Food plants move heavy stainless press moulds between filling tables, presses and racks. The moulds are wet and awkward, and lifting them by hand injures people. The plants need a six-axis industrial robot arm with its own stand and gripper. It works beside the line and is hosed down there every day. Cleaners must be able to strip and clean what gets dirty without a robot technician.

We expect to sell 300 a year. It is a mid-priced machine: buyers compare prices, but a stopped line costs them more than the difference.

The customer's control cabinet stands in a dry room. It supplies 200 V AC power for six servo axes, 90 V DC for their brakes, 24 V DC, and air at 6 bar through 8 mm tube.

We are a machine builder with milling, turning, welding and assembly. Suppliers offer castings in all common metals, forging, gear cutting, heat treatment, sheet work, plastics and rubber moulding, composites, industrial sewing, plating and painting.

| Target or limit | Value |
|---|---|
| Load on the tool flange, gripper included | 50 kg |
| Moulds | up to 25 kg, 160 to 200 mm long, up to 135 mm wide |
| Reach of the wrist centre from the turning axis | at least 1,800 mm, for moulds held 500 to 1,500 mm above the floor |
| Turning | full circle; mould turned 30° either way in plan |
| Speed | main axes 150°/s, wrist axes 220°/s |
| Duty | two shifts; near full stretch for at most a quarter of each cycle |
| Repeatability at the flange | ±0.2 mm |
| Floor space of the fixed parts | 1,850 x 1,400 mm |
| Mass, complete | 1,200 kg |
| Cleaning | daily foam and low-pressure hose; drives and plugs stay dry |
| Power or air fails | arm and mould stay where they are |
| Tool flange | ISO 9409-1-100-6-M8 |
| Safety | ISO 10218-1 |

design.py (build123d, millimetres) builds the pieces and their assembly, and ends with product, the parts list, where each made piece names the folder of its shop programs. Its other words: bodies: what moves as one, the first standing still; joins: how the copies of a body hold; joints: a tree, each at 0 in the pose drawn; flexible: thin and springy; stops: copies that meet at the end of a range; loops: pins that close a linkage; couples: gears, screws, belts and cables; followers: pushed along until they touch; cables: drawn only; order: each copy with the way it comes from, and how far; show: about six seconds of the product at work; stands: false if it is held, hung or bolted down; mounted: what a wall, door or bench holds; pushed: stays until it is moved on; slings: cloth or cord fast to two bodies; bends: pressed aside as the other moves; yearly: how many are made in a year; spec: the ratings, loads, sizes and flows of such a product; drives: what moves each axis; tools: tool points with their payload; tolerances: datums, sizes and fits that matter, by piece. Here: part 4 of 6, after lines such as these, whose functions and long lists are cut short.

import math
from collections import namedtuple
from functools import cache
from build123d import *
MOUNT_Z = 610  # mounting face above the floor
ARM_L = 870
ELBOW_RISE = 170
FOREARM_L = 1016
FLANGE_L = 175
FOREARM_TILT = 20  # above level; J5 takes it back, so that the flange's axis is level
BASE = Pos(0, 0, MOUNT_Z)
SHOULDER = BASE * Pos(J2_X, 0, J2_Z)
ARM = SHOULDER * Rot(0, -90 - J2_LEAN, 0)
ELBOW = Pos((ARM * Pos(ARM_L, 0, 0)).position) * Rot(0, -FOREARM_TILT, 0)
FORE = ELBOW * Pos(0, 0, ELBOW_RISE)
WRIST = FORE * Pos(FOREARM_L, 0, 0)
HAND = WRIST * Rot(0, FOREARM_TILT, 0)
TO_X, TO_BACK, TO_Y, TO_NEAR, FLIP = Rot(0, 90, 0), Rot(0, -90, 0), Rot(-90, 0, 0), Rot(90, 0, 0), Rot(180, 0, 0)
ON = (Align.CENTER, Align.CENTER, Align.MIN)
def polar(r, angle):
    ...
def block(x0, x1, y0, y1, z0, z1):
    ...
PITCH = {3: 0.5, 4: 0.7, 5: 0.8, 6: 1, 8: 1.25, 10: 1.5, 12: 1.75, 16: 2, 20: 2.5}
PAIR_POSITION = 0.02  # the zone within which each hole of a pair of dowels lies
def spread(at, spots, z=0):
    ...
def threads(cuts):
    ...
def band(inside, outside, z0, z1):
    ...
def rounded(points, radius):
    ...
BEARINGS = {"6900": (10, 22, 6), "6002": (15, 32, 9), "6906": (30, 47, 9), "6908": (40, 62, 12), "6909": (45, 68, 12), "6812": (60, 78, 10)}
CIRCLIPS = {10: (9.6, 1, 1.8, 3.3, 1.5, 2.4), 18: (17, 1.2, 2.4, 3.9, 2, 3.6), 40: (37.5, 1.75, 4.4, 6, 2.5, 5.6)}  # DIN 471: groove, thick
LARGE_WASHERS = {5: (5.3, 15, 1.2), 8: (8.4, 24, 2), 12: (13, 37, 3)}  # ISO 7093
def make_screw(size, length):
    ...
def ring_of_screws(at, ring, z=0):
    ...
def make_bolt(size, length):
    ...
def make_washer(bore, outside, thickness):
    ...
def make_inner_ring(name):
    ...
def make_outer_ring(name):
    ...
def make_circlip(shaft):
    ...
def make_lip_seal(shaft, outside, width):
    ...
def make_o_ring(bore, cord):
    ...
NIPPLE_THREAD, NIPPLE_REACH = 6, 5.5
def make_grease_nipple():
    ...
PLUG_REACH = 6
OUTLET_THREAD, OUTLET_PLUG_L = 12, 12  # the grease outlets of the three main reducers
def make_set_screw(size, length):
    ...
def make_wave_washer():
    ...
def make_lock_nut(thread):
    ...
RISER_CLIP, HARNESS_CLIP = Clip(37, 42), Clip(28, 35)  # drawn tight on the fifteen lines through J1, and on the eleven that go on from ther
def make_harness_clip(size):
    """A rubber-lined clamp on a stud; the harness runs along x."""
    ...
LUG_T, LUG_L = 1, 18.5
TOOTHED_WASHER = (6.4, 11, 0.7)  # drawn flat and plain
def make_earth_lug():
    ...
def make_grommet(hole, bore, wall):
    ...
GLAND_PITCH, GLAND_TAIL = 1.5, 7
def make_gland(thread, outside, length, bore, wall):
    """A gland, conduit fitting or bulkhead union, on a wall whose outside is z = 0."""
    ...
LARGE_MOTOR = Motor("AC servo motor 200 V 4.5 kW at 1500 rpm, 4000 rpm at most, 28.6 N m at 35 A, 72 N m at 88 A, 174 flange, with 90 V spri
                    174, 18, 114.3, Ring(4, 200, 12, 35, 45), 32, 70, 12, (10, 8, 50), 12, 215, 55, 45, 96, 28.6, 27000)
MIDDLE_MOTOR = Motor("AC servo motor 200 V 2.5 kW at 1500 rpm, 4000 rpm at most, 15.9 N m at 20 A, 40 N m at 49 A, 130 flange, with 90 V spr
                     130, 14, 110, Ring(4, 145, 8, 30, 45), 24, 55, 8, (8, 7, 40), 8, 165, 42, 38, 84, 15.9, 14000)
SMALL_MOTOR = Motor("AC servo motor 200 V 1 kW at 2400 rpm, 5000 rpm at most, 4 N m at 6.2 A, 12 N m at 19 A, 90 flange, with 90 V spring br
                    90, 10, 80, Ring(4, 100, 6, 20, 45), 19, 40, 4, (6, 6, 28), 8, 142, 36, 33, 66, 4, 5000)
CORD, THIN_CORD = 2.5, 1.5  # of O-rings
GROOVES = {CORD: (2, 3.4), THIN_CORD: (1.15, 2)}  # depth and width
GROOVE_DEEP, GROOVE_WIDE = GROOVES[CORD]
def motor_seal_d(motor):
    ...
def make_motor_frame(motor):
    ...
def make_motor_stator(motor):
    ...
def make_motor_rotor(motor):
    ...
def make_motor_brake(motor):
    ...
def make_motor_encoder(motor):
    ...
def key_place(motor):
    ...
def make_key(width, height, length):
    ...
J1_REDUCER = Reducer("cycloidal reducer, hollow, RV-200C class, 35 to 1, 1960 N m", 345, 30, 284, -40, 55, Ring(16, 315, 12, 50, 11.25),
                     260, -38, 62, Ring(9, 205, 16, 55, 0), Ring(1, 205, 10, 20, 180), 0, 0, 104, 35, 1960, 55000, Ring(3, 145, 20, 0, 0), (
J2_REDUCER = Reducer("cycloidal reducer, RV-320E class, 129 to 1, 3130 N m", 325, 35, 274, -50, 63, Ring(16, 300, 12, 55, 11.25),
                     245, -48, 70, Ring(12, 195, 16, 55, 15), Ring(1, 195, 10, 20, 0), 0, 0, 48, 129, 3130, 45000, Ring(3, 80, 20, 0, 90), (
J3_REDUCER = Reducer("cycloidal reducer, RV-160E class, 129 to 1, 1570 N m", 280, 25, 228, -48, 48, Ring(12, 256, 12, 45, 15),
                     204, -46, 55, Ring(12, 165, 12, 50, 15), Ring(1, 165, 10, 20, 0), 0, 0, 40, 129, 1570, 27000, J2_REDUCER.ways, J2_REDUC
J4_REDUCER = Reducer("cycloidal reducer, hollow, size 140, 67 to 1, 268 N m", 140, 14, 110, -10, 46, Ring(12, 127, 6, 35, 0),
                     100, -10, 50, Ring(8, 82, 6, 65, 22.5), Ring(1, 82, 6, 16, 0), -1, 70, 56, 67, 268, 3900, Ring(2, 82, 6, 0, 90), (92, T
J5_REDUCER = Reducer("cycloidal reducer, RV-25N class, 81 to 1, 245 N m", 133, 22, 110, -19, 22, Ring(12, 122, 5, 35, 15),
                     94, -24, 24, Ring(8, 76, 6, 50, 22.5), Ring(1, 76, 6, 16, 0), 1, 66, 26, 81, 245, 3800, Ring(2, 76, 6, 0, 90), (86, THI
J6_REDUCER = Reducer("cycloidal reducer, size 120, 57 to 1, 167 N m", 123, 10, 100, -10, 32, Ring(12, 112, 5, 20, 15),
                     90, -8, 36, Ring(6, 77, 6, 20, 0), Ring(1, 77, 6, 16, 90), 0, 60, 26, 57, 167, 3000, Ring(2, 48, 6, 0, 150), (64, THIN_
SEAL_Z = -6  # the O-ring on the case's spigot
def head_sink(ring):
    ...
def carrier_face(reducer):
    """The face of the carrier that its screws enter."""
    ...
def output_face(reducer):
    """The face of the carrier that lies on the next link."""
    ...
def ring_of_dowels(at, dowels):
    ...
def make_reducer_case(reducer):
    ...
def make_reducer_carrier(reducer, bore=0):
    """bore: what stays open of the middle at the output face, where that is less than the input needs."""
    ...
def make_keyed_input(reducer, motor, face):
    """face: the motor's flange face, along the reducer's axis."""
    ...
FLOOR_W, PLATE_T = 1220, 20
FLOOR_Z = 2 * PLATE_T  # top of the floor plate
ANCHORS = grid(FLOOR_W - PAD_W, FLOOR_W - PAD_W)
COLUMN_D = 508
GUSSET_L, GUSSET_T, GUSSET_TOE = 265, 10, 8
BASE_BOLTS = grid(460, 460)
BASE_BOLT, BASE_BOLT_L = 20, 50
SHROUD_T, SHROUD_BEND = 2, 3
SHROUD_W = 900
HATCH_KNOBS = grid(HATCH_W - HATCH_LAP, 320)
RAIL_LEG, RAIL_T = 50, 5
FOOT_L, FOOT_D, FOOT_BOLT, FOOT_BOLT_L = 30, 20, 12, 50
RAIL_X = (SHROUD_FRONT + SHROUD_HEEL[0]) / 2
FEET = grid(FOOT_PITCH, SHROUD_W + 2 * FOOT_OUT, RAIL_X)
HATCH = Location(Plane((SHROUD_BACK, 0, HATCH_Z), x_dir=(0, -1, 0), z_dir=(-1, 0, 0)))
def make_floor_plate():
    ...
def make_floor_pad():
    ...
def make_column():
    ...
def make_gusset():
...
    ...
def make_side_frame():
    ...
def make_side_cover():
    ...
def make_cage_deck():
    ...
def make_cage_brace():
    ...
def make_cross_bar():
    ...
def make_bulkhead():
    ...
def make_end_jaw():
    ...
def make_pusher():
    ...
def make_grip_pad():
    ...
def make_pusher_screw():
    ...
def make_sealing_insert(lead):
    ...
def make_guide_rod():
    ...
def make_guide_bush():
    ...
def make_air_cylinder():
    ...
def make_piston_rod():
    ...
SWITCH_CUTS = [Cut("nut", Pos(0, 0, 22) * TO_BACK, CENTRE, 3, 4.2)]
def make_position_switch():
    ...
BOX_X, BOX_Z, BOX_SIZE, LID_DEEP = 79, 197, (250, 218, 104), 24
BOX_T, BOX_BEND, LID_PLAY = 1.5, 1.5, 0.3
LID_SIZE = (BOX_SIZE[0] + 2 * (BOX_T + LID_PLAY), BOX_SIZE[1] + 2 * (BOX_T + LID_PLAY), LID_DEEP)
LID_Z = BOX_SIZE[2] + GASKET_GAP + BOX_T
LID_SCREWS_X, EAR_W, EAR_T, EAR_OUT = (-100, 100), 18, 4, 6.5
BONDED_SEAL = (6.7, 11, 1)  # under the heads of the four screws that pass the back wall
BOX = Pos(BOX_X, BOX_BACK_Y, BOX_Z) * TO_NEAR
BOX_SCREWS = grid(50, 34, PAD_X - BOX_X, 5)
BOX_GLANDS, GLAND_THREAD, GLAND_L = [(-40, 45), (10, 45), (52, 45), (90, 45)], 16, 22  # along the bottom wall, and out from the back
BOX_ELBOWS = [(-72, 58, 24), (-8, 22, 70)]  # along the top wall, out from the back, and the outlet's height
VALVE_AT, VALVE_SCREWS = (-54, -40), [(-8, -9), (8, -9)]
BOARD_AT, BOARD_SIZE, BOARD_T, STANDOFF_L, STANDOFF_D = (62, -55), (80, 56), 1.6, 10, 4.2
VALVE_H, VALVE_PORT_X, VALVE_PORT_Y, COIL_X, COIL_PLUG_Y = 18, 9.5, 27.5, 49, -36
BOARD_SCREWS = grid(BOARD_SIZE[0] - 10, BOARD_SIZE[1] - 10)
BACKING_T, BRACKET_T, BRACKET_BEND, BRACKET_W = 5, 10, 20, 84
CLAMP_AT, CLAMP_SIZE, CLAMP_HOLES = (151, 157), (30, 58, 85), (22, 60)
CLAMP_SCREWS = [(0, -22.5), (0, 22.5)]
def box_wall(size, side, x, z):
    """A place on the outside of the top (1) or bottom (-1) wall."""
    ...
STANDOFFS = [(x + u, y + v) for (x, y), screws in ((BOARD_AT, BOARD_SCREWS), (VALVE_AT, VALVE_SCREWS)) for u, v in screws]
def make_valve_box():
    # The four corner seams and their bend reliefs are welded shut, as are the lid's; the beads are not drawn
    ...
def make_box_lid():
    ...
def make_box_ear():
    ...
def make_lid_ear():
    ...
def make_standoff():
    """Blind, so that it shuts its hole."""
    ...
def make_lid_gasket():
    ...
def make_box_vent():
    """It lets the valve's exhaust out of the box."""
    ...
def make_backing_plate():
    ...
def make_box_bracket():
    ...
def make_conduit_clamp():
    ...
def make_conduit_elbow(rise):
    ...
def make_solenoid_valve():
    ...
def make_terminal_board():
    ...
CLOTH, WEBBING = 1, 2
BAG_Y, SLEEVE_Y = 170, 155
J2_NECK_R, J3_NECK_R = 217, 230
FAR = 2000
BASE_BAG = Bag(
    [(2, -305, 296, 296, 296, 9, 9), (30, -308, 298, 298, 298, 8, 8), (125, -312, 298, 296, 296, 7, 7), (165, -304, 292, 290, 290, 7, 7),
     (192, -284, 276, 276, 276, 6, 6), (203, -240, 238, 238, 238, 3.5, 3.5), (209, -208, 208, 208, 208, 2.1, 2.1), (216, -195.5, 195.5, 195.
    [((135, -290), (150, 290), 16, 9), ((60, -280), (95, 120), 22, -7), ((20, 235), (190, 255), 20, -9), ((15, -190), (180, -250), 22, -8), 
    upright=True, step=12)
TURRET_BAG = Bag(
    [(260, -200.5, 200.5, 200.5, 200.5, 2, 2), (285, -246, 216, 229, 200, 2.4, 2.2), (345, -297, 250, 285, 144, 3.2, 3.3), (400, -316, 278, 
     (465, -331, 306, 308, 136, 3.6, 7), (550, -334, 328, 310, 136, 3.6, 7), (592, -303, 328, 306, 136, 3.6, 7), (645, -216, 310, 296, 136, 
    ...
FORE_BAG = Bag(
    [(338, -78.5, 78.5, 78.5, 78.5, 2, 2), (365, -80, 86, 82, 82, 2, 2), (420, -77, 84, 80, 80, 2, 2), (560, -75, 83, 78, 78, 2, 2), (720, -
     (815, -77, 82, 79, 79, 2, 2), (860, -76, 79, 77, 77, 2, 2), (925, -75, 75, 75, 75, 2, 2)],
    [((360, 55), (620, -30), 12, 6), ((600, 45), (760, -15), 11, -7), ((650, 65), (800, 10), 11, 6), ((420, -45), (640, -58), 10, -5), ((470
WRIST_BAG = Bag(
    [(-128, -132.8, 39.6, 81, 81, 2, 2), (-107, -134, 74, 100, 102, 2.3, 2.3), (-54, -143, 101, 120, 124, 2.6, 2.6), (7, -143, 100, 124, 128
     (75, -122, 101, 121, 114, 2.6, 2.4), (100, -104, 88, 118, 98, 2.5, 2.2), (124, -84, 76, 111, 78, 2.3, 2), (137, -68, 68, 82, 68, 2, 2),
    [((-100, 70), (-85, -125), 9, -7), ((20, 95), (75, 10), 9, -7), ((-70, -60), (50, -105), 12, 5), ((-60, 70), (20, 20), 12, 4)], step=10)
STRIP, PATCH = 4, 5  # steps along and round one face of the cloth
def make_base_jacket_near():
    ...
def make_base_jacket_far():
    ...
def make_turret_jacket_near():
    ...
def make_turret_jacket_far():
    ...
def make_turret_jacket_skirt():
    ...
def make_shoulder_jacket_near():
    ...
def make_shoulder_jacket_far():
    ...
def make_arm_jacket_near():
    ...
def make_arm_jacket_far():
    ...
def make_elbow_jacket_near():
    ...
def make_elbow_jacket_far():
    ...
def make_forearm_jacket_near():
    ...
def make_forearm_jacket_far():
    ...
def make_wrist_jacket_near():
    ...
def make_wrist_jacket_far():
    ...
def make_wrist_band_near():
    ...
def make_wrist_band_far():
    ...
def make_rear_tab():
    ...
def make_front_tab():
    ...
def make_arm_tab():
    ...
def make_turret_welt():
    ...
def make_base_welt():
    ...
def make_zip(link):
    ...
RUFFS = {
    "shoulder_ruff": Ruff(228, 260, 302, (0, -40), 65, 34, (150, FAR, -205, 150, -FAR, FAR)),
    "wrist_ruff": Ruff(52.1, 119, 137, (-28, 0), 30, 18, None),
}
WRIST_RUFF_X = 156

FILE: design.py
def pleats(ruff):
    """The cone's outline at the root and at the free edge."""
    creases = [(r, 360 * (k + share) / ruff.pleats) for k in range(ruff.pleats) for r, share in ((ruff.valley, 0.1), (ruff.tip, 0.45), (ruff.tip, 0.55), (ruff.valley, 0.9))]
    root = [Vector(*polar(ruff.root, angle), 0) for _, angle in creases]
    edge = [Vector(*polar(r, angle), ruff.height) + Vector(ruff.centre) for r, angle in creases]
    return root, edge


def through_cloth(outline, creases):
    """The same outline on the cloth's other face."""
    points = []
    for k, (point, crease) in enumerate(zip(outline, creases)):
        a, b = (run.cross(crease).normalized() for run in (point - outline[k - 1], outline[(k + 1) % len(outline)] - point))
        across = (a + b).normalized() * CLOTH
        points.append(point + across - crease * (across.Z / crease.Z))
    return points


def gathered(name):
    ruff = RUFFS[name]
    root, edge = pleats(ruff)
    creases = [b - a for a, b in zip(root, edge)]
    lines = [[point + crease * (k / STRIP) for point, crease in zip(root, creases)] for k in range(STRIP + 1)]
    lines += [through_cloth(line, creases) for line in lines[::-1]]
    with BuildPart() as frill:
        add(Solid(Shell([Face.make_bezier_surface([[line[k - 1], line[k]] for line in (lines[i - 1], lines[i])]) for i in range(len(lines)) for k in range(len(root))])))
        if ruff.box:
            add(block(*ruff.box), mode=Mode.INTERSECT)
    return frill.part


def make_shoulder_ruff():
    return gathered("shoulder_ruff")


def make_wrist_ruff():
    return gathered("wrist_ruff")


STRAPS = {"drum_strap": (DRUM_D, 20), "turret_strap": (SKIRT_D, 40), "forearm_strap": (CUFF_D, CUFF_W / 2), "wrist_strap": (J6_REDUCER.body, 8),
          "hub_strap": (290, 49.5), "elbow_strap": (254, 48), "neck_strap": (2 * NECK_R, 15)}  # diameter tied, width
STRAP_GAP = 1  # where the ends meet
STRAP_NOTCH = (48, 11)  # angle to each side, and depth: the elbow strap narrows to cross the arm's beam
HUB_STRAP_Y = 270  # sewn inside the sleeve, and tied round the arm's two hubs
TIE_L, TIE_W = 92, 38  # a tie is caught in the bag's seam, whose allowance is not drawn
TIE_TAILS = [(-118, -279.2, -15.5), (-8, -297.3, -2.5)]  # the loose ends of the elbow bag's ties: x, z and turn


def strap(name):
    d, width = STRAPS[name]
    with BuildPart() as ring:
        Cylinder(d / 2 + WEBBING, width, align=ON)
        Hole(d / 2)
        add(block(-STRAP_GAP, 0, 0, d, 0, width), mode=Mode.SUBTRACT)
    return ring.part


def make_drum_strap():
    return strap("drum_strap")


def make_turret_strap():
    return strap("turret_strap")


@cache
def make_forearm_strap():
    return strap("forearm_strap")


def make_hub_strap():
    return strap("hub_strap")


def make_elbow_strap():
    angle, deep = STRAP_NOTCH
    with BuildPart() as ring:
        add(strap("elbow_strap"))
        with BuildSketch():
            Polygon((0, 0), polar(FAR, 90 - angle), polar(FAR, 90 + angle), align=None)
        extrude(amount=deep, mode=Mode.SUBTRACT)
    return ring.part


def make_wrist_strap():
    return strap("wrist_strap")


def make_neck_strap():
    return strap("neck_strap")


@cache
def make_tie_tail():
    with BuildPart() as tail:
        extrude(rounded([(TIE_W / 2, 0), (-TIE_W / 2, 0), (-TIE_W / 4, -TIE_L), (TIE_W / 3, -TIE_L)], 4), amount=WEBBING)
    return tail.part


# A flat collar round each neck covers the mouth of the arm's sleeve. A third shuts the forearm's sleeve round the wrist's neck, which turns in it
COLLAR_W, COLLAR_GAP = 22, 2
SLEEVE_END_X, SLEEVE_END_R = FORE_BAG.rows[-1][0], FORE_BAG.rows[-1][2]


def collar(inside, outside):
    """It parts at the zip."""
    with BuildPart() as ring:
        with BuildSketch():
            Circle(outside)
            Circle(inside, mode=Mode.SUBTRACT)
            Rectangle(FAR, STRAP_GAP, align=(Align.MIN, Align.CENTER), mode=Mode.SUBTRACT)
        extrude(amount=WEBBING)
    return ring.part


def make_turret_collar():
    return collar(J2_NECK_R + CLOTH, J2_NECK_R + COLLAR_W)


def make_elbow_collar():
    return collar(J3_NECK_R + CLOTH, J3_NECK_R + COLLAR_W)


def make_forearm_collar():
    return collar(NECK_R + COLLAR_GAP, SLEEVE_END_R + CLOTH)


# The wrist bag is shut across J5. A cuff, sewn into its mouth, laps the forearm's sleeve; from there a pleated gaiter leads to a strap on the wrist's neck.
# All three turn with J4, and the pleats pay out 90 on the outside of a bend
# The gaiter is wrapped round the neck, and its lapped ends are joined there. It is drawn as a whole ring
WRIST_CUFF_R, GAITER_X = 80, SLEEVE_END_X + WEBBING + 1 - FOREARM_L
GAITER_L, GAITER_LEGS, GAITER_CREASE = 19, 7, 1.5
WRIST_CUFF_L = GAITER_X - WRIST_BAG.rows[0][0] / math.cos(math.radians(FOREARM_TILT))  # on its axis; its rear edge slants with the bag's mouth


def make_wrist_cuff():
    with BuildPart() as cuff:
        add(band(2 * WRIST_CUFF_R, 2 * (WRIST_CUFF_R + CLOTH), 0, 2 * WRIST_CUFF_L))
        split(bisect_by=Plane(Pos(0, 0, WRIST_CUFF_L) * Rot(0, FOREARM_TILT, 0)), keep=Keep.BOTTOM)
        add(block(-STRAP_GAP, 0, 0, FAR, 0, FAR), mode=Mode.SUBTRACT)
    return cuff.part


def gaiter_creases():
    """(r, z) from the cuff to the strap, run on a little past both."""
    outside, inside = WRIST_CUFF_R + CLOTH / 2, NECK_R + WEBBING + CLOTH / 2
    points = [Vector(outside + (inside - outside) * k / GAITER_LEGS, GAITER_L * (k % 2)) for k in range(GAITER_LEGS + 1)]
    run_on = (points[1] - points[0]) / 4
    return [points[0] - run_on, *points[1:-1], points[-1] + run_on]


def gaiter_section():
    with BuildSketch(Plane.XZ) as section:
        with BuildLine():
            FilletPolyline(*gaiter_creases(), radius=GAITER_CREASE)
            offset(amount=CLOTH / 2)
        make_face()
    return section.sketch


def make_wrist_gaiter():
    with BuildPart() as gaiter:
        revolve(gaiter_section().face(), axis=Axis.Z)
        add(block(-FAR, FAR, -FAR, FAR, 0, GAITER_L), mode=Mode.INTERSECT)
    return gaiter.part


# ---------------------------------------------------------------- where the units sit
REDUCER_AT = {1: BASE * J1_SEAT, 2: BASE * J2_SEAT, 3: ELBOW * J3_SEAT, 4: FORE * ALONG * FOREARM_TIP, 5: HAND * J5_SEAT, 6: HAND * J6_SEAT}
CARRIER_AT = {**REDUCER_AT, 2: ARM * Pos(0, J2_SEAT_Y, 0) * TO_Y, 3: ARM * Pos(ARM_L, 0, 0) * J3_SEAT, 5: WRIST * J5_SEAT}
MOTOR_PLATE = ELBOW * GEARBOX
MOTOR_AT = {1: BASE * J1_MOTOR * FLIP * Rot(0, 0, 180), 2: BASE * J2_MOTOR * FLIP * Rot(0, 0, -90), 3: ELBOW * J3_MOTOR * FLIP * Rot(0, 0, -90),
            **{axis: FORE * Pos(GEARBOX_X - MOTOR_PLATE_T, *polar(WRIST_CENTRES, angle)) * ALONG for axis, angle in MOTOR_ANGLES.items()}}
ROTOR_AT = {axis: at * Rot(0, 0, 180 / PINION_TEETH.count * (axis > 3)) for axis, at in MOTOR_AT.items()}
MOTORS = {1: LARGE_MOTOR, 2: LARGE_MOTOR, 3: MIDDLE_MOTOR, 4: SMALL_MOTOR, 5: SMALL_MOTOR, 6: SMALL_MOTOR}
J1_WHEEL_AT = BASE * Pos(0, 0, J1_INPUT_Z) * Rot(0, 0, 180)
PANEL_FACE = BASE * PANEL * Pos(0, 0, PANEL_T)
SHAFTS = FORE * ALONG * Rot(0, 0, 90)
NECK = WRIST * TO_BACK
CROSS_SHAFTS = [WRIST * TO_NEAR, HAND * Pos(TRANSFER_X, 0, 0) * TO_NEAR * Rot(0, 0, 180)]
MITRE_SHAFTS = [NECK, *CROSS_SHAFTS]
JOURNALS = [at * Pos(0, 0, z) for at in MITRE_SHAFTS for z in (MITRE_SHOULDER, MITRE_SEAT_END - JOURNAL_W)]
NECK_BEARINGS = [NECK * Pos(0, 0, z) for z in (NECK_SHOULDER, NECK_END - BEARINGS["6908"][2])]
BEND_GEAR_AT, TWIST_GEAR_AT = WRIST * TO_Y, HAND * Pos(TRANSFER_X, 0, 0) * TO_X
IDLER_AT = HAND * Pos(SPUR_CENTRES, 0, 0) * TO_NEAR * Rot(0, 0, 180)
TAIL_ENDS = [at * Pos(0, 0, tail.outer[-1][1] + NIP)
             for at, tail in zip([*CROSS_SHAFTS, BEND_GEAR_AT, TWIST_GEAR_AT, IDLER_AT], [MITRE_SHAFT, MITRE_SHAFT, BEND_GEAR, TWIST_GEAR, IDLER_PIN])]
IDLER_BEARINGS = [IDLER_AT * Pos(0, 0, z) for z in (SPUR_FACE[0], SPUR_FACE[1] - IDLER_BEARING_W)]
TOOL = HAND * Pos(FLANGE_L, 0, 0) * ALONG
CYLINDER = HAND * Pos(BULKHEAD_X - CYLINDER_L, 0, CYLINDER_Z) * ALONG
SWITCHES = [CYLINDER * Rot(0, 0, 180) * Pos(-CYLINDER_W / 2, 0, z) for z in (10, 82)]  # open, and shut on a block
COVER_FACES = [(side * (CAGE_W / 2 + CAGE_T + SIDE_COVER_T), turn) for side, turn in ((-1, TO_NEAR), (1, TO_Y))]
SIDE_SCREWS = [HAND * Pos(SIDE_COVER[0] + u, y, SIDE_COVER[1] + v) * turn for y, turn in COVER_FACES for u, v in SIDE_COVER_SCREWS]
GROMMETS = [HAND * Pos(HOSE_HOLE[0], y, HOSE_HOLE[1]) * turn for y, turn in COVER_FACES]
# Each grease room but the wrist body's, which has two plugs, has a nipple in its inlet and a plug in its outlet, which is taken out for greasing.
# A reducer's inlet is on one side of it and its outlet on the other, so that new grease drives the old through it.
NIPPLES = [BASE * J1_INLET, BASE * J2_INLET, ELBOW * TO_NEAR * Pos(*J3_PORTS[0]), MOTOR_PLATE * Pos(*GEARBOX_PORTS[0], MOTOR_PLATE_T), FORE * ALONG * J4_INLET,
           HAND * CHEEK * Pos(*COVER_PORTS[0], COVER_H), *spread(REDUCER_AT[5], J5_INLET, J5_REDUCER.flange + CAP_H), *spread(REDUCER_AT[5], J6_INLET)]
OUTLET_PLUGS = [BASE * J1_OUTLET, *[ARM * hub_outlet(hub) for hub in ARM_HUBS]]
PLUGS = [ELBOW * TO_NEAR * Pos(*J3_PORTS[1]), MOTOR_PLATE * Pos(*GEARBOX_PORTS[1], MOTOR_PLATE_T), *[WRIST * at for at in WRIST_OUTLETS + BODY_PORTS],
         HAND * CHEEK * Pos(*COVER_PORTS[1], COVER_H), TOOL * Pos(0, 0, -FLANGE_T) * J6_OUTLET]
REDUCERS = {1: J1_REDUCER, 2: J2_REDUCER, 3: J3_REDUCER, 4: J4_REDUCER, 5: J5_REDUCER, 6: J6_REDUCER}
OUTPUT_DOWELS = [(CARRIER_AT[axis] * output_face(reducer), reducer.dowels) for axis, reducer in REDUCERS.items()]
MAIN_DOWELS = OUTPUT_DOWELS[:3]
STOPS = [BASE * J2_STOP_SEAT, ELBOW * J3_STOP_SEAT]
J1_CUPS = [BASE * at * J1_CUP_SEAT for at in J1_POSTS]
CUPS = [stop * at for stop in STOPS for at in CUP_SEATS] + J1_CUPS
WRIST_DOWELS = [*OUTPUT_DOWELS[3:], (HAND * CHEEK * Pos(COVER_DOWEL_X, 0), COVER_DOWELS)]
SHIMS = [at * Pos(0, 0, z - MITRE_SHIM[2]) for at, z in zip([*MITRE_SHAFTS, BEND_GEAR_AT, TWIST_GEAR_AT], [*[MITRE_SHOULDER] * 3, BEND_SHOULDER, TWIST_SHOULDER])]
INSERTS = spread(TOOL, CONDUIT_PORTS, MOUNT_T + GLAND_TAIL)
HOSE_D, SWITCH_LEAD_D = 6, 3
CLIPS = {RISER_CLIP: [("base", BASE * BASE_CLIP), ("turret", BASE * TURRET_CLIP)],
         HARNESS_CLIP: [("turret", BASE * DRUM_CLIP), *[("upper arm", ARM * at) for at in ARM_CLIPS], ("elbow", ELBOW * ELBOW_CLIP)]}
COLLAR = TO_Y * Pos(0, 0, SLEEVE_Y - COLLAR_GAP - WEBBING)
VALVE_BOX = ELBOW * BOX
BOARD = VALVE_BOX * Pos(*BOARD_AT, STANDOFF_L)
VALVE = VALVE_BOX * Pos(*VALVE_AT, STANDOFF_L)
LID_EARS = [VALVE_BOX * Rot(0, 0, turn) * Pos(x, LID_SIZE[1] / 2 + EAR_OUT, LID_Z - LID_DEEP) for turn in (0, 180) for x in LID_SCREWS_X]

GLANDS = [VALVE_BOX * box_wall(BOX_SIZE, -1, x, z) for x, z in BOX_GLANDS]
CONDUIT_ELBOWS = [VALVE_BOX * box_wall(BOX_SIZE, 1, x, z) for x, z, _ in BOX_ELBOWS]


def across(x):
    """The place of a plate across the gripper."""
    return HAND * Pos(x, 0, 0) * ALONG


def end_of(axis, z=0):
    return ROTOR_AT[axis] * Pos(0, 0, MOTORS[axis].reach + NIP + z)


def motor_o_ring(axis):
    return MOTOR_AT[axis] * Pos(0, 0, -GROOVE_DEEP / 2) * make_o_ring(motor_seal_d(MOTORS[axis]), CORD)


def case_o_ring(axis, reducer):
    return REDUCER_AT[axis] * Pos(0, 0, SEAL_Z) * make_o_ring(reducer.body - GROOVE_DEEP - CORD, CORD)


def output_o_ring(axis):
    bore, cord = REDUCERS[axis].seal
    return CARRIER_AT[axis] * output_face(REDUCERS[axis]) * Pos(0, 0, -GROOVES[cord][0] / 2) * make_o_ring(bore, cord)


if __name__ == "__main__":
    assembly = Compound(children=[
        *[Pos(x, y) * make_floor_pad() for x, y in ANCHORS],  # Floor pad
        Pos(0, 0, PLATE_T) * make_floor_plate(),  # Floor plate-1
        Pos(0, 0, FLOOR_Z) * make_column(),  # Column-1
        *[Rot(0, 0, 45 + 90 * k) * Pos(COLUMN_D / 2, GUSSET_T / 2, FLOOR_Z) * TO_NEAR * make_gusset() for k in range(4)],  # Gusset
        Pos(0, 0, MOUNT_Z - PLATE_T) * make_top_plate(),  # Top plate-1
        Pos() * make_shroud_wrap(),  # Shroud wrap-1
        Pos() * make_shroud_front(),  # Shroud front-1
        *[Pos(0, y, 0) * TO_NEAR * make_shroud_side() for y in (SHROUD_T - SHROUD_W / 2, SHROUD_W / 2)],  # Shroud side
        *[Pos(RAIL_X, 0, FLOOR_Z + FOOT_L) * Rot(0, 0, turn) * Pos(0, SHROUD_W / 2) * make_shroud_rail() for turn in (180, 0)],  # Shroud rail
        *[Pos(x, y, FLOOR_Z) * make_shroud_foot() for x, y in FEET],  # Shroud foot
        *[Pos(x, y, FLOOR_Z + FOOT_L + RAIL_T) * make_bolt(FOOT_BOLT, FOOT_BOLT_L) for x, y in FEET],  # Foot bolt
        HATCH * make_shroud_hatch(),  # Shroud hatch-1
        *[at * FLIP * make_clinch_nut() for at in spread(HATCH, HATCH_KNOBS, -SHROUD_T)],  # Hatch nut
        *[at * make_hatch_knob() for at in spread(HATCH, HATCH_KNOBS, SHROUD_T)],  # Hatch knob
        BASE * make_base(),  # Base-1
        *[at * make_washer(21, 37, 3) for at in spread(BASE, BASE_BOLTS, BASE_FOOT_T)],  # Base washer
        *[at * make_bolt(BASE_BOLT, BASE_BOLT_L) for at in spread(BASE, BASE_BOLTS, BASE_FOOT_T + 3)],  # Base bolt
        BASE * make_cable_pipe(),  # Cable pipe-1
        BASE * Pos(0, 0, PIPE_RING_Z) * make_o_ring(PIPE_D - GROOVE_DEEP - CORD, CORD),  # Pipe O-ring-1
        BASE * EARTH * Pos(0, 0, TOOTHED_WASHER[2]) * make_earth_lug(),  # Earth lug-1
        BASE * EARTH * make_washer(*TOOTHED_WASHER),  # Earth washer-1
        BASE * EARTH * Pos(0, 0, LUG_T + TOOTHED_WASHER[2]) * make_screw(6, 12),  # Earth screw-1
        *[BASE * at * make_pipe_grommet() for at in PIPE_MOUTHS],  # Pipe grommet
        *[at * make_harness_clip(RISER_CLIP) for _, at in CLIPS[RISER_CLIP]],  # Riser clip
        *[at * make_harness_clip(HARNESS_CLIP) for _, at in CLIPS[HARNESS_CLIP]],  # Harness clip
        BASE * PANEL * make_connector_panel(),  # Connector panel-1
        *[at * make_screw(6, 16) for at in spread(PANEL_FACE, PANEL_SCREWS)],  # Panel screw
        PANEL_FACE * Pos(POWER_HOUSING.x, 0) * make_connector(POWER_HOUSING),  # Power connector-1
        *[at * make_screw(5, 8) for at in spread(PANEL_FACE * Pos(POWER_HOUSING.x, 0), POWER_HOUSING.screws, CONNECTOR_T)],  # Power connector screw
        PANEL_FACE * Pos(SIGNAL_HOUSING.x, 0) * make_connector(SIGNAL_HOUSING),  # Connector-1
        PANEL_FACE * Pos(BATTERY_X, 0) * make_battery_box(),  # Battery box-1
        *[at * make_screw(4, 8) for cut in CONNECTOR_PANEL_CUTS[1:] for at in spread(BASE * PANEL * cut.at, cut.spots, CONNECTOR_T)],  # Connector screw
        PANEL_FACE * Pos(AIR_X, 0) * make_gland(AIR_THREAD, 15, 18, 8, PANEL_T),  # Air inlet-1
        BASE * PANEL * Pos(AIR_X, 0) * FLIP * make_lock_nut(AIR_THREAD),  # Air inlet nut-1
        REDUCER_AT[1] * make_reducer_case(J1_REDUCER),  # J1 reducer case-1
        CARRIER_AT[1] * make_reducer_carrier(J1_REDUCER, PIPE_D + 0.2),  # J1 reducer carrier-1
        REDUCER_AT[1] * make_j1_input(),  # J1 reducer input-1
        case_o_ring(1, J1_REDUCER),  # J1 case O-ring-1
        REDUCER_AT[2] * make_reducer_case(J2_REDUCER),  # J2 reducer case-1
        CARRIER_AT[2] * make_reducer_carrier(J2_REDUCER),  # J2 reducer carrier-1
        REDUCER_AT[2] * Rot(0, 0, -90) * make_keyed_input(J2_REDUCER, LARGE_MOTOR, MOTOR_Y - J2_SEAT_Y),  # J2 reducer input-1
        case_o_ring(2, J2_REDUCER),  # J2 case O-ring-1
        REDUCER_AT[3] * make_reducer_case(J3_REDUCER),  # J3 reducer case-1
        CARRIER_AT[3] * make_reducer_carrier(J3_REDUCER),  # J3 reducer carrier-1
        REDUCER_AT[3] * Rot(0, 0, -90) * make_keyed_input(J3_REDUCER, MIDDLE_MOTOR, MOTOR_Y - J3_SEAT_Y),  # J3 reducer input-1
        case_o_ring(3, J3_REDUCER),  # J3 case O-ring-1
        REDUCER_AT[4] * make_reducer_case(J4_REDUCER),  # J4 reducer case-1
        CARRIER_AT[4] * make_reducer_carrier(J4_REDUCER),  # J4 reducer carrier-1
        SHAFTS * FOREARM_TIP * make_j4_input(),  # J4 reducer input-1
        case_o_ring(4, J4_REDUCER),  # J4 case O-ring-1
        REDUCER_AT[5] * make_reducer_case(J5_REDUCER),  # J5 reducer case-1
        CARRIER_AT[5] * make_reducer_carrier(J5_REDUCER),  # J5 reducer carrier-1
        CARRIER_AT[5] * make_splined_input(J5_REDUCER, J5_INPUT_Z),  # J5 reducer input-1
        case_o_ring(5, J5_REDUCER),  # J5 case O-ring-1
        REDUCER_AT[6] * make_reducer_case(J6_REDUCER),  # J6 reducer case-1
        CARRIER_AT[6] * make_reducer_carrier(J6_REDUCER),  # J6 reducer carrier-1
        HAND * Pos(J6_SEAT_X, 0, 0) * TO_X * make_splined_input(J6_REDUCER, J6_INPUT_Z),  # J6 reducer input-1
        case_o_ring(6, J6_REDUCER),  # J6 case O-ring-1
        output_o_ring(1),  # J1 output O-ring-1
        *[output_o_ring(axis) for axis in (2, 3)],  # Output O-ring
        output_o_ring(4),  # J4 output O-ring-1
        output_o_ring(5),  # J5 output O-ring-1
        output_o_ring(6),  # J6 output O-ring-1
        *[pin for at, dowels in MAIN_DOWELS for pin in ring_of_dowels(at, dowels)],  # Main dowel
        *[pin for at, dowels in WRIST_DOWELS for pin in ring_of_dowels(at, dowels)],  # Wrist dowel
        *[at * make_screw(J1_REDUCER.ring.size, J1_REDUCER.ring.length) for at in spread(BASE * STRIKER, J1_CASE_SCREWS)],  # J1 case screw
        BASE * STRIKER * make_j1_striker(),  # J1 striker-1
        *[at * make_screw(*STRIKER_SCREW) for at in spread(BASE * STRIKER, STRIKER_SCREWS, STRIKER_GRIP)],  # J1 striker screw
        BASE * TRACK * make_j1_stop_slider(),  # J1 stop slider-1
        *[BASE * at * make_j1_stop_post() for at in J1_POSTS],  # J1 stop post
        *[s for at in J1_POSTS for s in ring_of_screws(BASE * at, J1_POST_SCREW, J1_POST_GRIP)],  # J1 post screw
        *[at * FLIP * make_j1_stop_cup() for at in J1_CUPS],  # J1 stop cup
        *ring_of_screws(CARRIER_AT[1], J1_REDUCER.out_ring, J1_REDUCER.out + DECK_T),  # J1 output screw
        *ring_of_screws(REDUCER_AT[2], J2_REDUCER.ring, J2_REDUCER.flange),  # J2 case screw
        *[at * make_stop_block() for at in STOPS],  # Stop block
        *[pin for at in STOPS for pin in ring_of_dowels(at, STOP_DOWEL)],  # Stop dowel
        *[s for at in STOPS for s in ring_of_screws(at, STOP_SCREWS, STOP_GRIP)],  # Stop screw
        *[STOPS[0] * at * FLIP * make_j2_stop_cup() for at in CUP_SEATS],  # J2 stop cup
        *[STOPS[1] * at * FLIP * make_j3_stop_cup() for at in CUP_SEATS],  # J3 stop cup
        *[at * Pos(0, 0, CUP_FLOOR) * make_screw(CUP_SCREW, CUP_SCREW_L) for at in CUPS],  # Cup screw
        *ring_of_screws(CARRIER_AT[2], J2_REDUCER.out_ring, J2_REDUCER.out + DECK_T),  # J2 output screw
        *ring_of_screws(REDUCER_AT[3], J3_REDUCER.ring, J3_REDUCER.flange),  # J3 case screw
        *ring_of_screws(CARRIER_AT[3], J3_REDUCER.out_ring, J3_REDUCER.out + DECK_T),  # J3 output screw
        *ring_of_screws(REDUCER_AT[4], J4_REDUCER.ring, J4_REDUCER.flange),  # J4 case screw
        *ring_of_screws(CARRIER_AT[4] * carrier_face(J4_REDUCER), J4_REDUCER.out_ring, -head_sink(J4_REDUCER.out_ring)),  # J4 output screw
        *ring_of_screws(REDUCER_AT[5], J5_REDUCER.ring, J5_REDUCER.flange + CAP_T),  # J5 case screw
        *ring_of_screws(CARRIER_AT[5] * carrier_face(J5_REDUCER), J5_REDUCER.out_ring, -head_sink(J5_REDUCER.out_ring)),  # J5 output screw
        *ring_of_screws(REDUCER_AT[6], J6_REDUCER.ring, J6_REDUCER.flange),  # J6 case screw
        *ring_of_screws(TOOL, J6_REDUCER.out_ring, -head_sink(J6_REDUCER.out_ring)),  # J6 output screw
        *[MOTOR_AT[axis] * make_motor_frame(LARGE_MOTOR) for axis in (1, 2)],  # Large motor frame
        *[MOTOR_AT[axis] * make_motor_stator(LARGE_MOTOR) for axis in (1, 2)],  # Large motor stator
        *[MOTOR_AT[axis] * make_motor_brake(LARGE_MOTOR) for axis in (1, 2)],  # Large motor brake
        *[MOTOR_AT[axis] * make_motor_encoder(LARGE_MOTOR) for axis in (1, 2)],  # Large motor encoder
        *[ROTOR_AT[axis] * make_motor_rotor(LARGE_MOTOR) for axis in (1, 2)],  # Large motor rotor
        *[ROTOR_AT[axis] * key_place(LARGE_MOTOR) * make_key(*LARGE_MOTOR.key) for axis in (1, 2)],  # Large key
        *[motor_o_ring(axis) for axis in (1, 2)],  # Large motor O-ring
        *[s for axis in (1, 2) for s in ring_of_screws(MOTOR_AT[axis] * FLIP, LARGE_MOTOR.ring, LARGE_MOTOR.flange)],  # Large motor screw
        MOTOR_AT[3] * make_motor_frame(MIDDLE_MOTOR),  # Middle motor frame-1
        MOTOR_AT[3] * make_motor_stator(MIDDLE_MOTOR),  # Middle motor stator-1
        MOTOR_AT[3] * make_motor_brake(MIDDLE_MOTOR),  # Middle motor brake-1
        MOTOR_AT[3] * make_motor_encoder(MIDDLE_MOTOR),  # Middle motor encoder-1
        ROTOR_AT[3] * make_motor_rotor(MIDDLE_MOTOR),  # Middle motor rotor-1
        ROTOR_AT[3] * key_place(MIDDLE_MOTOR) * make_key(*MIDDLE_MOTOR.key),  # Middle key-1
        motor_o_ring(3),  # Middle motor O-ring-1
        *[s for axis in (3,) for s in ring_of_screws(MOTOR_AT[axis] * FLIP, MIDDLE_MOTOR.ring, MIDDLE_MOTOR.flange)],  # Middle motor screw
        *[MOTOR_AT[axis] * make_motor_frame(SMALL_MOTOR) for axis in (4, 5, 6)],  # Small motor frame
        *[MOTOR_AT[axis] * make_motor_stator(SMALL_MOTOR) for axis in (4, 5, 6)],  # Small motor stator
        *[MOTOR_AT[axis] * make_motor_brake(SMALL_MOTOR) for axis in (4, 5, 6)],  # Small motor brake
        *[MOTOR_AT[axis] * make_motor_encoder(SMALL_MOTOR) for axis in (4, 5, 6)],  # Small motor encoder
        *[ROTOR_AT[axis] * make_motor_rotor(SMALL_MOTOR) for axis in (4, 5, 6)],  # Small motor rotor
        *[ROTOR_AT[axis] * key_place(SMALL_MOTOR) * make_key(*SMALL_MOTOR.key) for axis in (4, 5, 6)],  # Small key
        *[motor_o_ring(axis) for axis in (4, 5, 6)],  # Small motor O-ring
        *[s for axis in (4, 5, 6) for s in ring_of_screws(MOTOR_AT[axis] * FLIP, SMALL_MOTOR.ring, SMALL_MOTOR.flange)],  # Small motor screw
        J1_WHEEL_AT * make_j1_wheel(),  # J1 wheel-1
        *ring_of_screws(J1_WHEEL_AT, J1_WHEEL_RING, J1_WEB_T),  # J1 wheel screw
        ROTOR_AT[1] * make_j1_pinion(),  # J1 pinion-1
        end_of(1) * make_washer(*LARGE_WASHERS[12]),  # J1 pinion washer-1
        end_of(1, LARGE_WASHERS[12][2]) * make_screw(12, 30),  # J1 pinion screw-1
        BASE * make_turret(),  # Turret-1
        BASE * Pos(0, 0, CHAMBER_Z + PIPE_SEAL[2] + 0.5) * FLIP * make_lip_seal(*PIPE_SEAL),  # Pipe seal-1
        ARM * make_upper_arm(),  # Upper arm-1
        *[at * make_set_screw(HUB_PLUG, 16) for cut in HUB_PLUG_CUTS for at in spread(ARM * cut.at, cut.spots)],  # Hub plug
        ARM * Pos(0, ARM_BACK_Y, 0) * TO_Y * make_shoulder_cover(),  # Shoulder cover-1
        ARM * Pos(ARM_L, ARM_BACK_Y, 0) * TO_Y * make_elbow_cover(),  # Elbow cover-1
        *[s for hub in ARM_HUBS for s in ring_of_screws(ARM * Pos(hub.x, ARM_BACK_Y, 0) * TO_Y, cover_ring(hub), HUB_COVER_T)],  # Hub cover screw
        ELBOW * make_elbow_housing(),  # Elbow housing-1
        MOTOR_PLATE * make_motor_plate(),  # Motor plate-1
        *[at * make_dowel(DOWEL_D, DOWEL_L) for at in spread(MOTOR_PLATE, GEARBOX_DOWELS, -DOWEL_L / 2)],  # Plate dowel
        *[at * make_screw(6, 35) for at in spread(MOTOR_PLATE, GEARBOX_SCREWS, MOTOR_PLATE_T)],  # Plate screw
        ROTOR_AT[4] * make_j4_pinion(),  # J4 pinion-1
        SHAFTS * make_j4_wheel(),  # J4 wheel-1
        SHAFTS * make_j4_shaft(),  # J4 shaft-1
        ROTOR_AT[5] * make_j5_pinion(),  # J5 pinion-1
        SHAFTS * make_j5_wheel(),  # J5 wheel-1
        SHAFTS * make_j5_shaft(),  # J5 shaft-1
        ROTOR_AT[6] * make_j6_pinion(),  # J6 pinion-1
        SHAFTS * make_j6_wheel(),  # J6 wheel-1
        SHAFTS * make_j6_shaft(),  # J6 shaft-1
        *[end_of(axis) * make_washer(*LARGE_WASHERS[8]) for axis in (4, 5, 6)],  # Pinion washer
        *[end_of(axis, LARGE_WASHERS[8][2]) * make_screw(8, 20) for axis in (4, 5, 6)],  # Pinion screw
        SHAFTS * Pos(0, 0, HUB_END[4]) * make_inner_ring("6909"),  # J4 shaft bearing inner ring-1
        SHAFTS * Pos(0, 0, HUB_END[4]) * make_outer_ring("6909"),  # J4 shaft bearing outer ring-1
        SHAFTS * Pos(0, 0, HUB_END[5]) * make_inner_ring("6906"),  # J5 shaft bearing inner ring-1
        SHAFTS * Pos(0, 0, HUB_END[5]) * make_outer_ring("6906"),  # J5 shaft bearing outer ring-1
        SHAFTS * Pos(0, 0, STEADY_X) * make_steady_bush(),  # Steady bush-1
        *[SHAFTS * at * Pos(0, 0, STEADY_GROOVE / 2 + STEADY_SCREW_L) * make_set_screw(STEADY_SCREW, STEADY_SCREW_L) for at in STEADY_SCREWS],  # Steady screw
        SHAFTS * Pos(0, 0, HUB_END[6]) * make_inner_ring("6002"),  # J6 shaft bearing inner ring-1
        SHAFTS * Pos(0, 0, HUB_END[6]) * make_outer_ring("6002"),  # J6 shaft bearing outer ring-1
        MOTOR_PLATE * make_inner_ring("6900"),  # Tail bearing inner ring-1
        MOTOR_PLATE * make_outer_ring("6900"),  # Tail bearing outer ring-1
        FORE * ALONG * make_forearm(),  # Forearm-1
        FORE * ALONG * Pos(0, 0, SHAFT_SEAL_X) * make_lip_seal(*SHAFT_SEAL),  # J4 shaft seal-1
        *ring_of_screws(ELBOW * ELBOW_FRONT, FOREARM_RING, FOREARM_FLANGE_T),  # Forearm screw
        WRIST * make_wrist_body(),  # Wrist body-1
        NECK * make_bend_pinion(),  # Bend pinion-1
        *[at * make_inner_ring("6908") for at in NECK_BEARINGS],  # Neck bearing inner ring
        *[at * make_outer_ring("6908") for at in NECK_BEARINGS],  # Neck bearing outer ring
        NECK * Pos(0, 0, NECK_FLOOR) * make_washer(*NECK_RING),  # Neck ring-1
        NECK * Pos(0, 0, NECK_FLOOR + NECK_RING[2]) * make_wave_washer(),  # Neck wave washer-1
        NECK * make_neck_spacer(),  # Neck spacer-1
        NECK * Pos(0, 0, NECK_END) * make_circlip(40),  # Neck circlip-1
        *[at * make_mitre_shaft() for at in MITRE_SHAFTS],  # Mitre shaft
        *[at * make_washer(*MITRE_SHIM) for at in SHIMS],  # Mitre shim
        *[at * make_inner_ring("6002") for at in JOURNALS],  # Mitre bearing inner ring
        *[at * make_outer_ring("6002") for at in JOURNALS],  # Mitre bearing outer ring
        *[at * make_mitre_spacer() for at in MITRE_SHAFTS],  # Mitre spacer
        NECK * make_coupling(),  # Coupling-1
        CROSS_SHAFTS[0] * make_cartridge(),  # Cartridge-1
        *ring_of_screws(CROSS_SHAFTS[0], CARTRIDGE_RING, CARTRIDGE_END),  # Cartridge screw
        CROSS_SHAFTS[1] * make_front_cartridge(),  # Front cartridge-1
        *ring_of_screws(CROSS_SHAFTS[1], FRONT_CARTRIDGE_RING, CARTRIDGE_END),  # Front cartridge screw
        *[at * make_transfer_gear() for at in CROSS_SHAFTS],  # Transfer gear
        BEND_GEAR_AT * make_bend_gear(),  # Bend gear-1
        TWIST_GEAR_AT * make_twist_gear(),  # Twist gear-1
        *[at * make_washer(*LARGE_WASHERS[5]) for at in TAIL_ENDS],  # Tail washer
        *[at * Pos(0, 0, LARGE_WASHERS[5][2]) * make_screw(5, 12) for at in TAIL_ENDS],  # Tail screw
        HAND * make_bend_housing(),  # Bend housing-1
        HAND * CHEEK * FLIP * make_inner_ring("6812"),  # Trunnion bearing inner ring-1
        HAND * CHEEK * FLIP * make_outer_ring("6812"),  # Trunnion bearing outer ring-1
        HAND * CHEEK * Pos(0, 0, -TRUNNION_W - TRUNNION_SEAL[2] - 0.5) * make_lip_seal(*TRUNNION_SEAL),  # Trunnion seal-1
        REDUCER_AT[5] * Pos(0, 0, J5_REDUCER.flange) * make_bend_cap(),  # Bend cap-1
        HAND * CHEEK * make_gear_cover(),  # Gear cover-1
        *[at * make_screw(4, 50) for at in spread(HAND * CHEEK, COVER_SCREWS, COVER_H)],  # Gear cover screw
        IDLER_AT * make_idler_pin(),  # Idler pin-1
        IDLER_AT * make_idler(),  # Idler-1
        *[at * make_inner_ring("6900") for at in IDLER_BEARINGS],  # Idler bearing inner ring
        *[at * make_outer_ring("6900") for at in IDLER_BEARINGS],  # Idler bearing outer ring
        IDLER_AT * Pos(0, 0, SPUR_FACE[0] - CIRCLIPS[10][1]) * make_circlip(10),  # Idler circlip-1
        *[at * make_grease_nipple() for at in NIPPLES],  # Grease nipple
        *[at * make_set_screw(NIPPLE_THREAD, PLUG_REACH) for at in PLUGS],  # Grease plug
        *[at * make_set_screw(OUTLET_THREAD, OUTLET_PLUG_L) for at in OUTLET_PLUGS],  # Outlet plug
        TOOL * Pos(0, 0, -FLANGE_T) * make_tool_flange(),  # Tool flange-1
        TOOL * Pos(*TOOL_DOWEL[0], -TOOL_DOWEL_IN) * make_dowel(TOOL_DOWEL_D, TOOL_DOWEL_L),  # Tool dowel-1

        TOOL * make_mount_plate(),  # Mount plate-1
        *ring_of_screws(TOOL, TOOL_RING, MOUNT_T),  # Tool screw
        *[HAND * Pos(0, y, 0) * TO_NEAR * make_side_frame() for y in (-CAGE_W / 2, CAGE_W / 2 + CAGE_T)],  # Side frame
        *[HAND * Pos(CAGE_BACK, side * (CAGE_W - DECK_W) / 2, CAGE_DECK - CAGE_T) * make_cage_deck() for side in (-1, 1)],  # Cage deck
        *[HAND * Pos(CAGE_BACK, y + CAGE_T / 2, CAGE_DECK) * TO_NEAR * make_cage_brace() for y in (-BRACE_Y, BRACE_Y)],  # Cage brace
        *[HAND * Pos(x, 0, CAGE_TOP - CROSS_BAR / 2) * make_cross_bar() for x in CROSS_BARS_X],  # Cross bar
        across(BULKHEAD_X) * make_bulkhead(),  # Bulkhead-1
        across(CAGE_END - CROSS_T) * make_end_jaw(),  # End jaw-1
        *[at * make_guide_rod() for at in spread(across(BULKHEAD_X), GUIDES, CROSS_T)],  # Guide rod
        *[at * FLIP * make_screw(6, 20) for at in spread(across(BULKHEAD_X), GUIDES)],  # Guide screw
        across(PUSHER_X) * make_pusher(),  # Pusher-1
        *[across(x) * make_grip_pad() for x in (PUSHER_X + PUSHER_T, CAGE_END - CROSS_T - GRIP_T)],  # Grip pad
        *[at * make_guide_bush() for at in spread(across(PUSHER_X), GUIDES)],  # Guide bush
        *[at * make_circlip(BUSH_D) for at in spread(across(PUSHER_X), GUIDES, BUSH_SEAT)],  # Bush circlip
        across(PUSHER_X) * Pos(0, CYLINDER_Z, PUSHER_WEB) * make_pusher_screw(),  # Pusher screw-1
        CYLINDER * make_air_cylinder(),  # Air cylinder-1
        across(PUSHER_X) * Pos(0, CYLINDER_Z) * make_piston_rod(),  # Piston rod-1
        *[at * make_screw(8, 20) for at in spread(CYLINDER, CYLINDER_SCREWS, CYLINDER_L + CROSS_T)],  # Cylinder screw
        *[at * make_position_switch() for at in SWITCHES],  # Position switch
        *[at * SWITCH_CUTS[0].at * Pos(0, 0, -0.5) * make_set_screw(3, 4) for at in SWITCHES],  # Switch set screw
        *[HAND * Pos(0, y, 0) * TO_NEAR * Pos(*SIDE_COVER) * make_side_cover() for y in (-CAGE_W / 2 - CAGE_T, CAGE_W / 2 + CAGE_T + SIDE_COVER_T)],  # Side cover
        *[at * make_screw(4, 6) for at in SIDE_SCREWS],  # Side cover screw
        *[at * make_grommet(HOSE_HOLE_D, GROMMET_BORE, SIDE_COVER_T) for at in GROMMETS],  # Hose grommet
        ELBOW * make_box_bracket(),  # Box bracket-1
        *[at * make_screw(8, 25) for at in spread(ELBOW * EQUIPMENT_PAD, PAD_SCREWS, BRACKET_T)],  # Bracket screw
        VALVE_BOX * Pos(0, 0, -BACKING_T) * make_backing_plate(),  # Backing plate-1
        VALVE_BOX * make_valve_box(),  # Valve box-1
        *[at * make_washer(*BONDED_SEAL) for at in spread(VALVE_BOX, BOX_SCREWS, BOX_T)],  # Box seal
        *[at * make_screw(6, 16) for at in spread(VALVE_BOX, BOX_SCREWS, BOX_T + BONDED_SEAL[2])],  # Box screw
        VALVE_BOX * Pos(0, 0, LID_Z) * FLIP * make_box_lid(),  # Box lid-1
        VALVE_BOX * Pos(0, 0, LID_Z - BOX_T) * FLIP * make_lid_gasket(),  # Lid gasket-1
        *[at * Pos(0, 0, -EAR_T) * make_box_ear() for at in LID_EARS],  # Box ear
        *[at * make_lid_ear() for at in LID_EARS],  # Lid ear
        *[at * Pos(0, 0, EAR_T) * make_screw(5, 10) for at in LID_EARS],  # Lid screw
        VALVE * make_solenoid_valve(),  # Solenoid valve-1
        *[at * make_screw(3, 25) for at in spread(VALVE, VALVE_SCREWS, VALVE_H)],  # Valve screw
        *[at * make_standoff() for at in spread(VALVE_BOX, STANDOFFS)],  # Standoff
        BOARD * make_terminal_board(),  # Terminal board-1
        *[at * make_screw(3, 6) for at in spread(BOARD, BOARD_SCREWS, BOARD_T)],  # Board screw
        *[at * make_gland(GLAND_THREAD, 20, GLAND_L, 8.5, BOX_T) for at in GLANDS[1:]],  # Box gland
        GLANDS[0] * make_box_vent(),  # Box vent-1
        *[at * Pos(0, 0, -BOX_T) * FLIP * make_lock_nut(GLAND_THREAD) for at in GLANDS],  # Gland nut
        *[at * Pos(0, 0, -BOX_T) * FLIP * make_lock_nut(CONDUIT_THREAD) for at in CONDUIT_ELBOWS],  # Elbow nut
        *[at * make_lock_nut(CONDUIT_THREAD) for at in spread(TOOL, CONDUIT_PORTS, MOUNT_T)],  # Fitting nut
        CONDUIT_ELBOWS[0] * make_conduit_elbow(BOX_ELBOWS[0][2]),  # Low conduit elbow-1
        CONDUIT_ELBOWS[1] * make_conduit_elbow(BOX_ELBOWS[1][2]),  # High conduit elbow-1
        VALVE_BOX * Pos(*CLAMP_AT) * make_conduit_clamp(),  # Conduit clamp-1
        *[at * make_screw(5, 90) for at in spread(VALVE_BOX * Pos(*CLAMP_AT), CLAMP_SCREWS, CLAMP_SIZE[2])],  # Clamp screw
        *[at * FLIP * make_gland(CONDUIT_THREAD, 52, FITTING_L, FITTING_BORE, MOUNT_T) for at in spread(TOOL, CONDUIT_PORTS)],  # Conduit fitting
        INSERTS[0] * make_sealing_insert(HOSE_D),  # Hose insert-1
        INSERTS[1] * make_sealing_insert(SWITCH_LEAD_D),  # Lead insert-1
        BASE * Pos(0, 0, BASE_BAG.rows[-1][0]) * make_drum_strap(),  # Drum strap-1
        BASE * Pos(0, 0, TURRET_BAG.rows[0][0] - STRAPS["turret_strap"][1]) * make_turret_strap(),  # Turret strap-1
        *[FORE * ALONG * Pos(0, 0, x) * Rot(0, 0, -90) * make_forearm_strap() for x in (CUFF_X, CUFF_X + CUFF_W / 2)],  # Forearm strap
        ARM * Pos(0, HUB_STRAP_Y, 0) * TO_Y * make_hub_strap(),  # Hub strap-1
        ARM * Pos(ARM_L, HUB_STRAP_Y, 0) * TO_Y * Rot(0, 0, 90) * make_elbow_strap(),  # Elbow strap-1
        across(WRIST_BAG.rows[-1][0]) * make_wrist_strap(),  # Wrist strap-1
        BASE * make_base_jacket_near(),  # Base jacket near-1
        BASE * make_base_jacket_far(),  # Base jacket far-1
        BASE * make_turret_jacket_near(),  # Turret jacket near-1
        BASE * make_turret_jacket_far(),  # Turret jacket far-1
        BASE * make_turret_jacket_skirt(),  # Turret jacket skirt-1
        BASE * make_turret_welt(),  # Turret welt-1
        BASE * make_base_welt(),  # Base welt-1
        SHOULDER * COLLAR * Rot(0, 0, 90) * make_turret_collar(),  # Turret collar-1
        ELBOW * COLLAR * Rot(0, 0, -math.degrees(math.asin(ELBOW_RISE / J3_NECK_R))) * make_elbow_collar(),  # Elbow collar-1
        FORE * ALONG * Pos(0, 0, SLEEVE_END_X) * make_forearm_collar(),  # Forearm collar-1
        NECK * Pos(0, 0, -GAITER_X) * make_wrist_cuff(),  # Wrist cuff-1
        WRIST * ALONG * Pos(0, 0, GAITER_X) * make_wrist_gaiter(),  # Wrist gaiter-1
        NECK * Pos(0, 0, -GAITER_X - GAITER_L) * make_neck_strap(),  # Neck strap-1
        BASE * make_zip("base"),  # Base zip-1
        BASE * make_zip("turret"),  # Turret zip-1
        ARM * make_zip("shoulder"),  # Shoulder zip-1
        ARM * make_zip("arm"),  # Arm zip-1
        ELBOW * make_zip("elbow"),  # Elbow zip-1
        FORE * make_zip("forearm"),  # Forearm zip-1
        HAND * make_zip("wrist"),  # Wrist zip-1
        ARM * make_shoulder_jacket_near(),  # Shoulder jacket near-1
        ARM * make_shoulder_jacket_far(),  # Shoulder jacket far-1
        ARM * make_arm_jacket_near(),  # Arm jacket near-1
        ARM * make_arm_jacket_far(),  # Arm jacket far-1
        ARM * make_arm_tab(),  # Arm tab-1
        SHOULDER * TO_Y * Pos(0, 0, SLEEVE_Y) * make_shoulder_ruff(),  # Shoulder ruff-1
        ELBOW * make_elbow_jacket_near(),  # Elbow jacket near-1
        ELBOW * make_elbow_jacket_far(),  # Elbow jacket far-1
        FORE * make_forearm_jacket_near(),  # Forearm jacket near-1
        FORE * make_forearm_jacket_far(),  # Forearm jacket far-1
        FORE * make_rear_tab(),  # Rear tab-1
        FORE * make_front_tab(),  # Front tab-1
        HAND * make_wrist_jacket_near(),  # Wrist jacket near-1
        HAND * make_wrist_jacket_far(),  # Wrist jacket far-1
        HAND * make_wrist_band_near(),  # Wrist band near-1
        HAND * make_wrist_band_far(),  # Wrist band far-1
        HAND * Pos(WRIST_RUFF_X, 0, 0) * TO_BACK * make_wrist_ruff(),  # Wrist ruff-1
        *[ELBOW * Pos(x, WEBBING / 2, z) * TO_NEAR * Rot(0, 0, turn) * make_tie_tail() for x, z, turn in TIE_TAILS],  # Tie tail
    ])


# ---------------------------------------------------------------- the product
STEEL_304, GEAR_STEEL = "stainless steel 304", "case-hardening steel 16MnCr5"
STAINLESS, YELLOW, JACKET, CONDUIT_GREY = "stainless steel", "#f2c400 paint", "#efecdc fabric", "#cfc6bc plastic"
AIR_CYLINDER = "ISO 21287 air cylinder, bore 63, stroke 80, rod extended by 26, with push-in fittings, pilot-operated non-return valve with hand vent in the rear port, and two 24 V reed switches"
ZIPS = {"Base": 280, "Turret": 120, "Shoulder": 270, "Arm": 140, "Elbow": 220, "Forearm": 590, "Wrist": 310}
UP, DOWN, NEAR, AWAY, AHEAD, BEHIND = (0, 0, 1), (0, 0, -1), (0, -1, 0), (0, 1, 0), (1, 0, 0), (-1, 0, 0)


def spot(at, x=0, y=0, z=0):
    return [round(v, 3) for v in (at * Pos(x, y, z)).position]


def way(at, x=0, y=0, z=0):
    return [round(v, 6) for v in (at * Pos(x, y, z)).position - at.position]


OUTWARD, INWARD, ABOVE, BELOW = way(FORE, x=1), way(FORE, x=-1), way(FORE, z=1), way(FORE, z=-1)


def made(folder, material, finish, cuts=()):
    return {"folder": folder, "material": material, "finish": finish, "threads": threads(cuts)}


def bought(name, material, finish, grams, tapped=()):
    return {"bought": name, "material": material, "finish": finish, "grams": grams, "threads": list(tapped)}


def stud(size, length, pitch=0):
    return [{"male": True, "d": size, "pitch": pitch or PITCH[size], "from": [0, 0, 0], "to": [0, 0, -length]}]


def lock_nut(thread):
    return bought(f"lock nut M{thread} x {GLAND_PITCH}", "brass", "nickel", thread / 2, [{"male": False, "d": thread, "pitch": GLAND_PITCH, "from": [0, 0, 0], "to": [0, 0, 5]}])


def screw(size, length, finish="blackened steel"):
    return {"bought": f"ISO4762 M{size}x{length}", "finish": finish}


def dowel(dowels):
    return {"bought": f"ISO2338 {dowels.size}x{dowels.length}"}


def dowel_pair(cuts):
    """A cover that carries a shaft sits on two round dowels. Each piece has both holes reamed in one set-up and held to a close position."""
    (pair,) = [cut for cut in cuts if cut.kind == "dowel" and len(cut.spots) == 2]
    return {"features": [{"at": spot(at), "d": pair.d, "size": "H7", "position": PAIR_POSITION} for at in spread(pair.at, pair.spots, -pair.depth / 2)]}


def reducer_part(reducer, share, cuts=()):
    return bought(reducer.name, "alloy steel", "grey steel", share * reducer.grams, threads(cuts))


def motor_part(motor, share, finish, cuts=()):
    return bought(motor.name, "steel", finish, share * motor.grams, threads(cuts))


def bearing(name):
    bore, outside, width = BEARINGS[name]
    if bore <= 25:
        return {"bought": f"BEARING {name}"}  # ordered as 2RS
    return {"bought": f"deep groove ball bearing {name} 2RS, {bore} x {outside} x {width}", "material": "bearing steel", "finish": "ground steel"}


def key(motor):
    return bought("parallel key DIN6885 A {} x {} x {}, steel C45".format(*motor.key), "steel C45", "bright steel", round(math.prod(motor.key) * 0.0075))


def o_ring(bore, cord=CORD):
    return {"bought": f"ORING {bore:g}x{cord}", "material": "rubber NBR"}


def lip_seal(size, grams):
    return bought("rotary shaft seal {} x {} x {}, type A, nbr".format(*size), "rubber", "black rubber", grams)


def large_washer(size, grams):
    return bought(f"large washer ISO 7093 M{size}", "steel", "zinc steel", grams)


def shim(size, grams):
    return bought("shim ring DIN 988 {} x {} x {}".format(*size), "steel", "bright steel", grams)


def circlip(shaft, grams):
    groove, thickness = CIRCLIPS[shaft][:2]
    return bought(f"shaft circlip DIN 471 {shaft} x {thickness}, groove {groove} x {thickness + 0.1:g}", "spring steel", "blackened steel", grams) | {"flexible": True}


def each(piece, last, first=1):
    return [f"{piece}-{k}" for k in range(first, last + 1)]


def rings(piece, k=1):
    return [f"{piece} bearing {ring} ring-{k}" for ring in ("inner", "outer")]


def hinge(name, on, moves, at, axis, **more):
    return {"name": name, "type": "hinge", "on": on, "moves": moves, "at": spot(at), "axis": axis, **more}


def spindle(body, on, at):
    """A shaft or gear that turns all round about the z of its place."""
    return hinge(body, on, body, at, way(at, z=1))


def mesh(follows, drive, ratio, follower, driver, **more):
    return {"follows": follows, "drive": drive, "ratio": ratio, "between": [follower, driver], **more}


def splined(hub, shaft, at, spline, z):
    """A spline's tooth, which carries a drive across a wrist axis."""
    return {"between": [hub, shaft], "at": spot(at, spline.module * spline.count / 2, 0, z), "axis": way(at, z=1)}


def put(copies, side=None, travel=120):
    return {"put": [copies] if isinstance(copies, str) else copies} | ({"from": side, "travel": travel} if side else {})


def tied(*copies):
    return [{"put": [copy], "in_place": "tied"} for copy in copies]


def group(name, *steps):
    return {"group": name, "steps": list(steps)}


MOTOR_COPIES = {1: ("Large", 1), 2: ("Large", 2), 3: ("Middle", 1), 4: ("Small", 1), 5: ("Small", 2), 6: ("Small", 3)}


def of_motor(axis, part):
    size, k = MOTOR_COPIES[axis]
    return f"{size} {part}-{k}"


def fit_motor(axis, *on_shaft):
    size, k = MOTOR_COPIES[axis]
    front, back = way(MOTOR_AT[axis], z=1), way(MOTOR_AT[axis], z=-1)
    return [group(f"J{axis} motor", put([of_motor(axis, f"motor {part}") for part in ("frame", "stator", "rotor", "brake", "encoder")]),
                  put(of_motor(axis, "motor O-ring"), front), put(of_motor(axis, "key"), way(ROTOR_AT[axis], x=1), 120), *[put(copy, front) for copy in on_shaft]),
            put(f"@J{axis} motor", back, 400), put(each(f"{size} motor screw", 4 * k, 4 * k - 3), back, 400)]
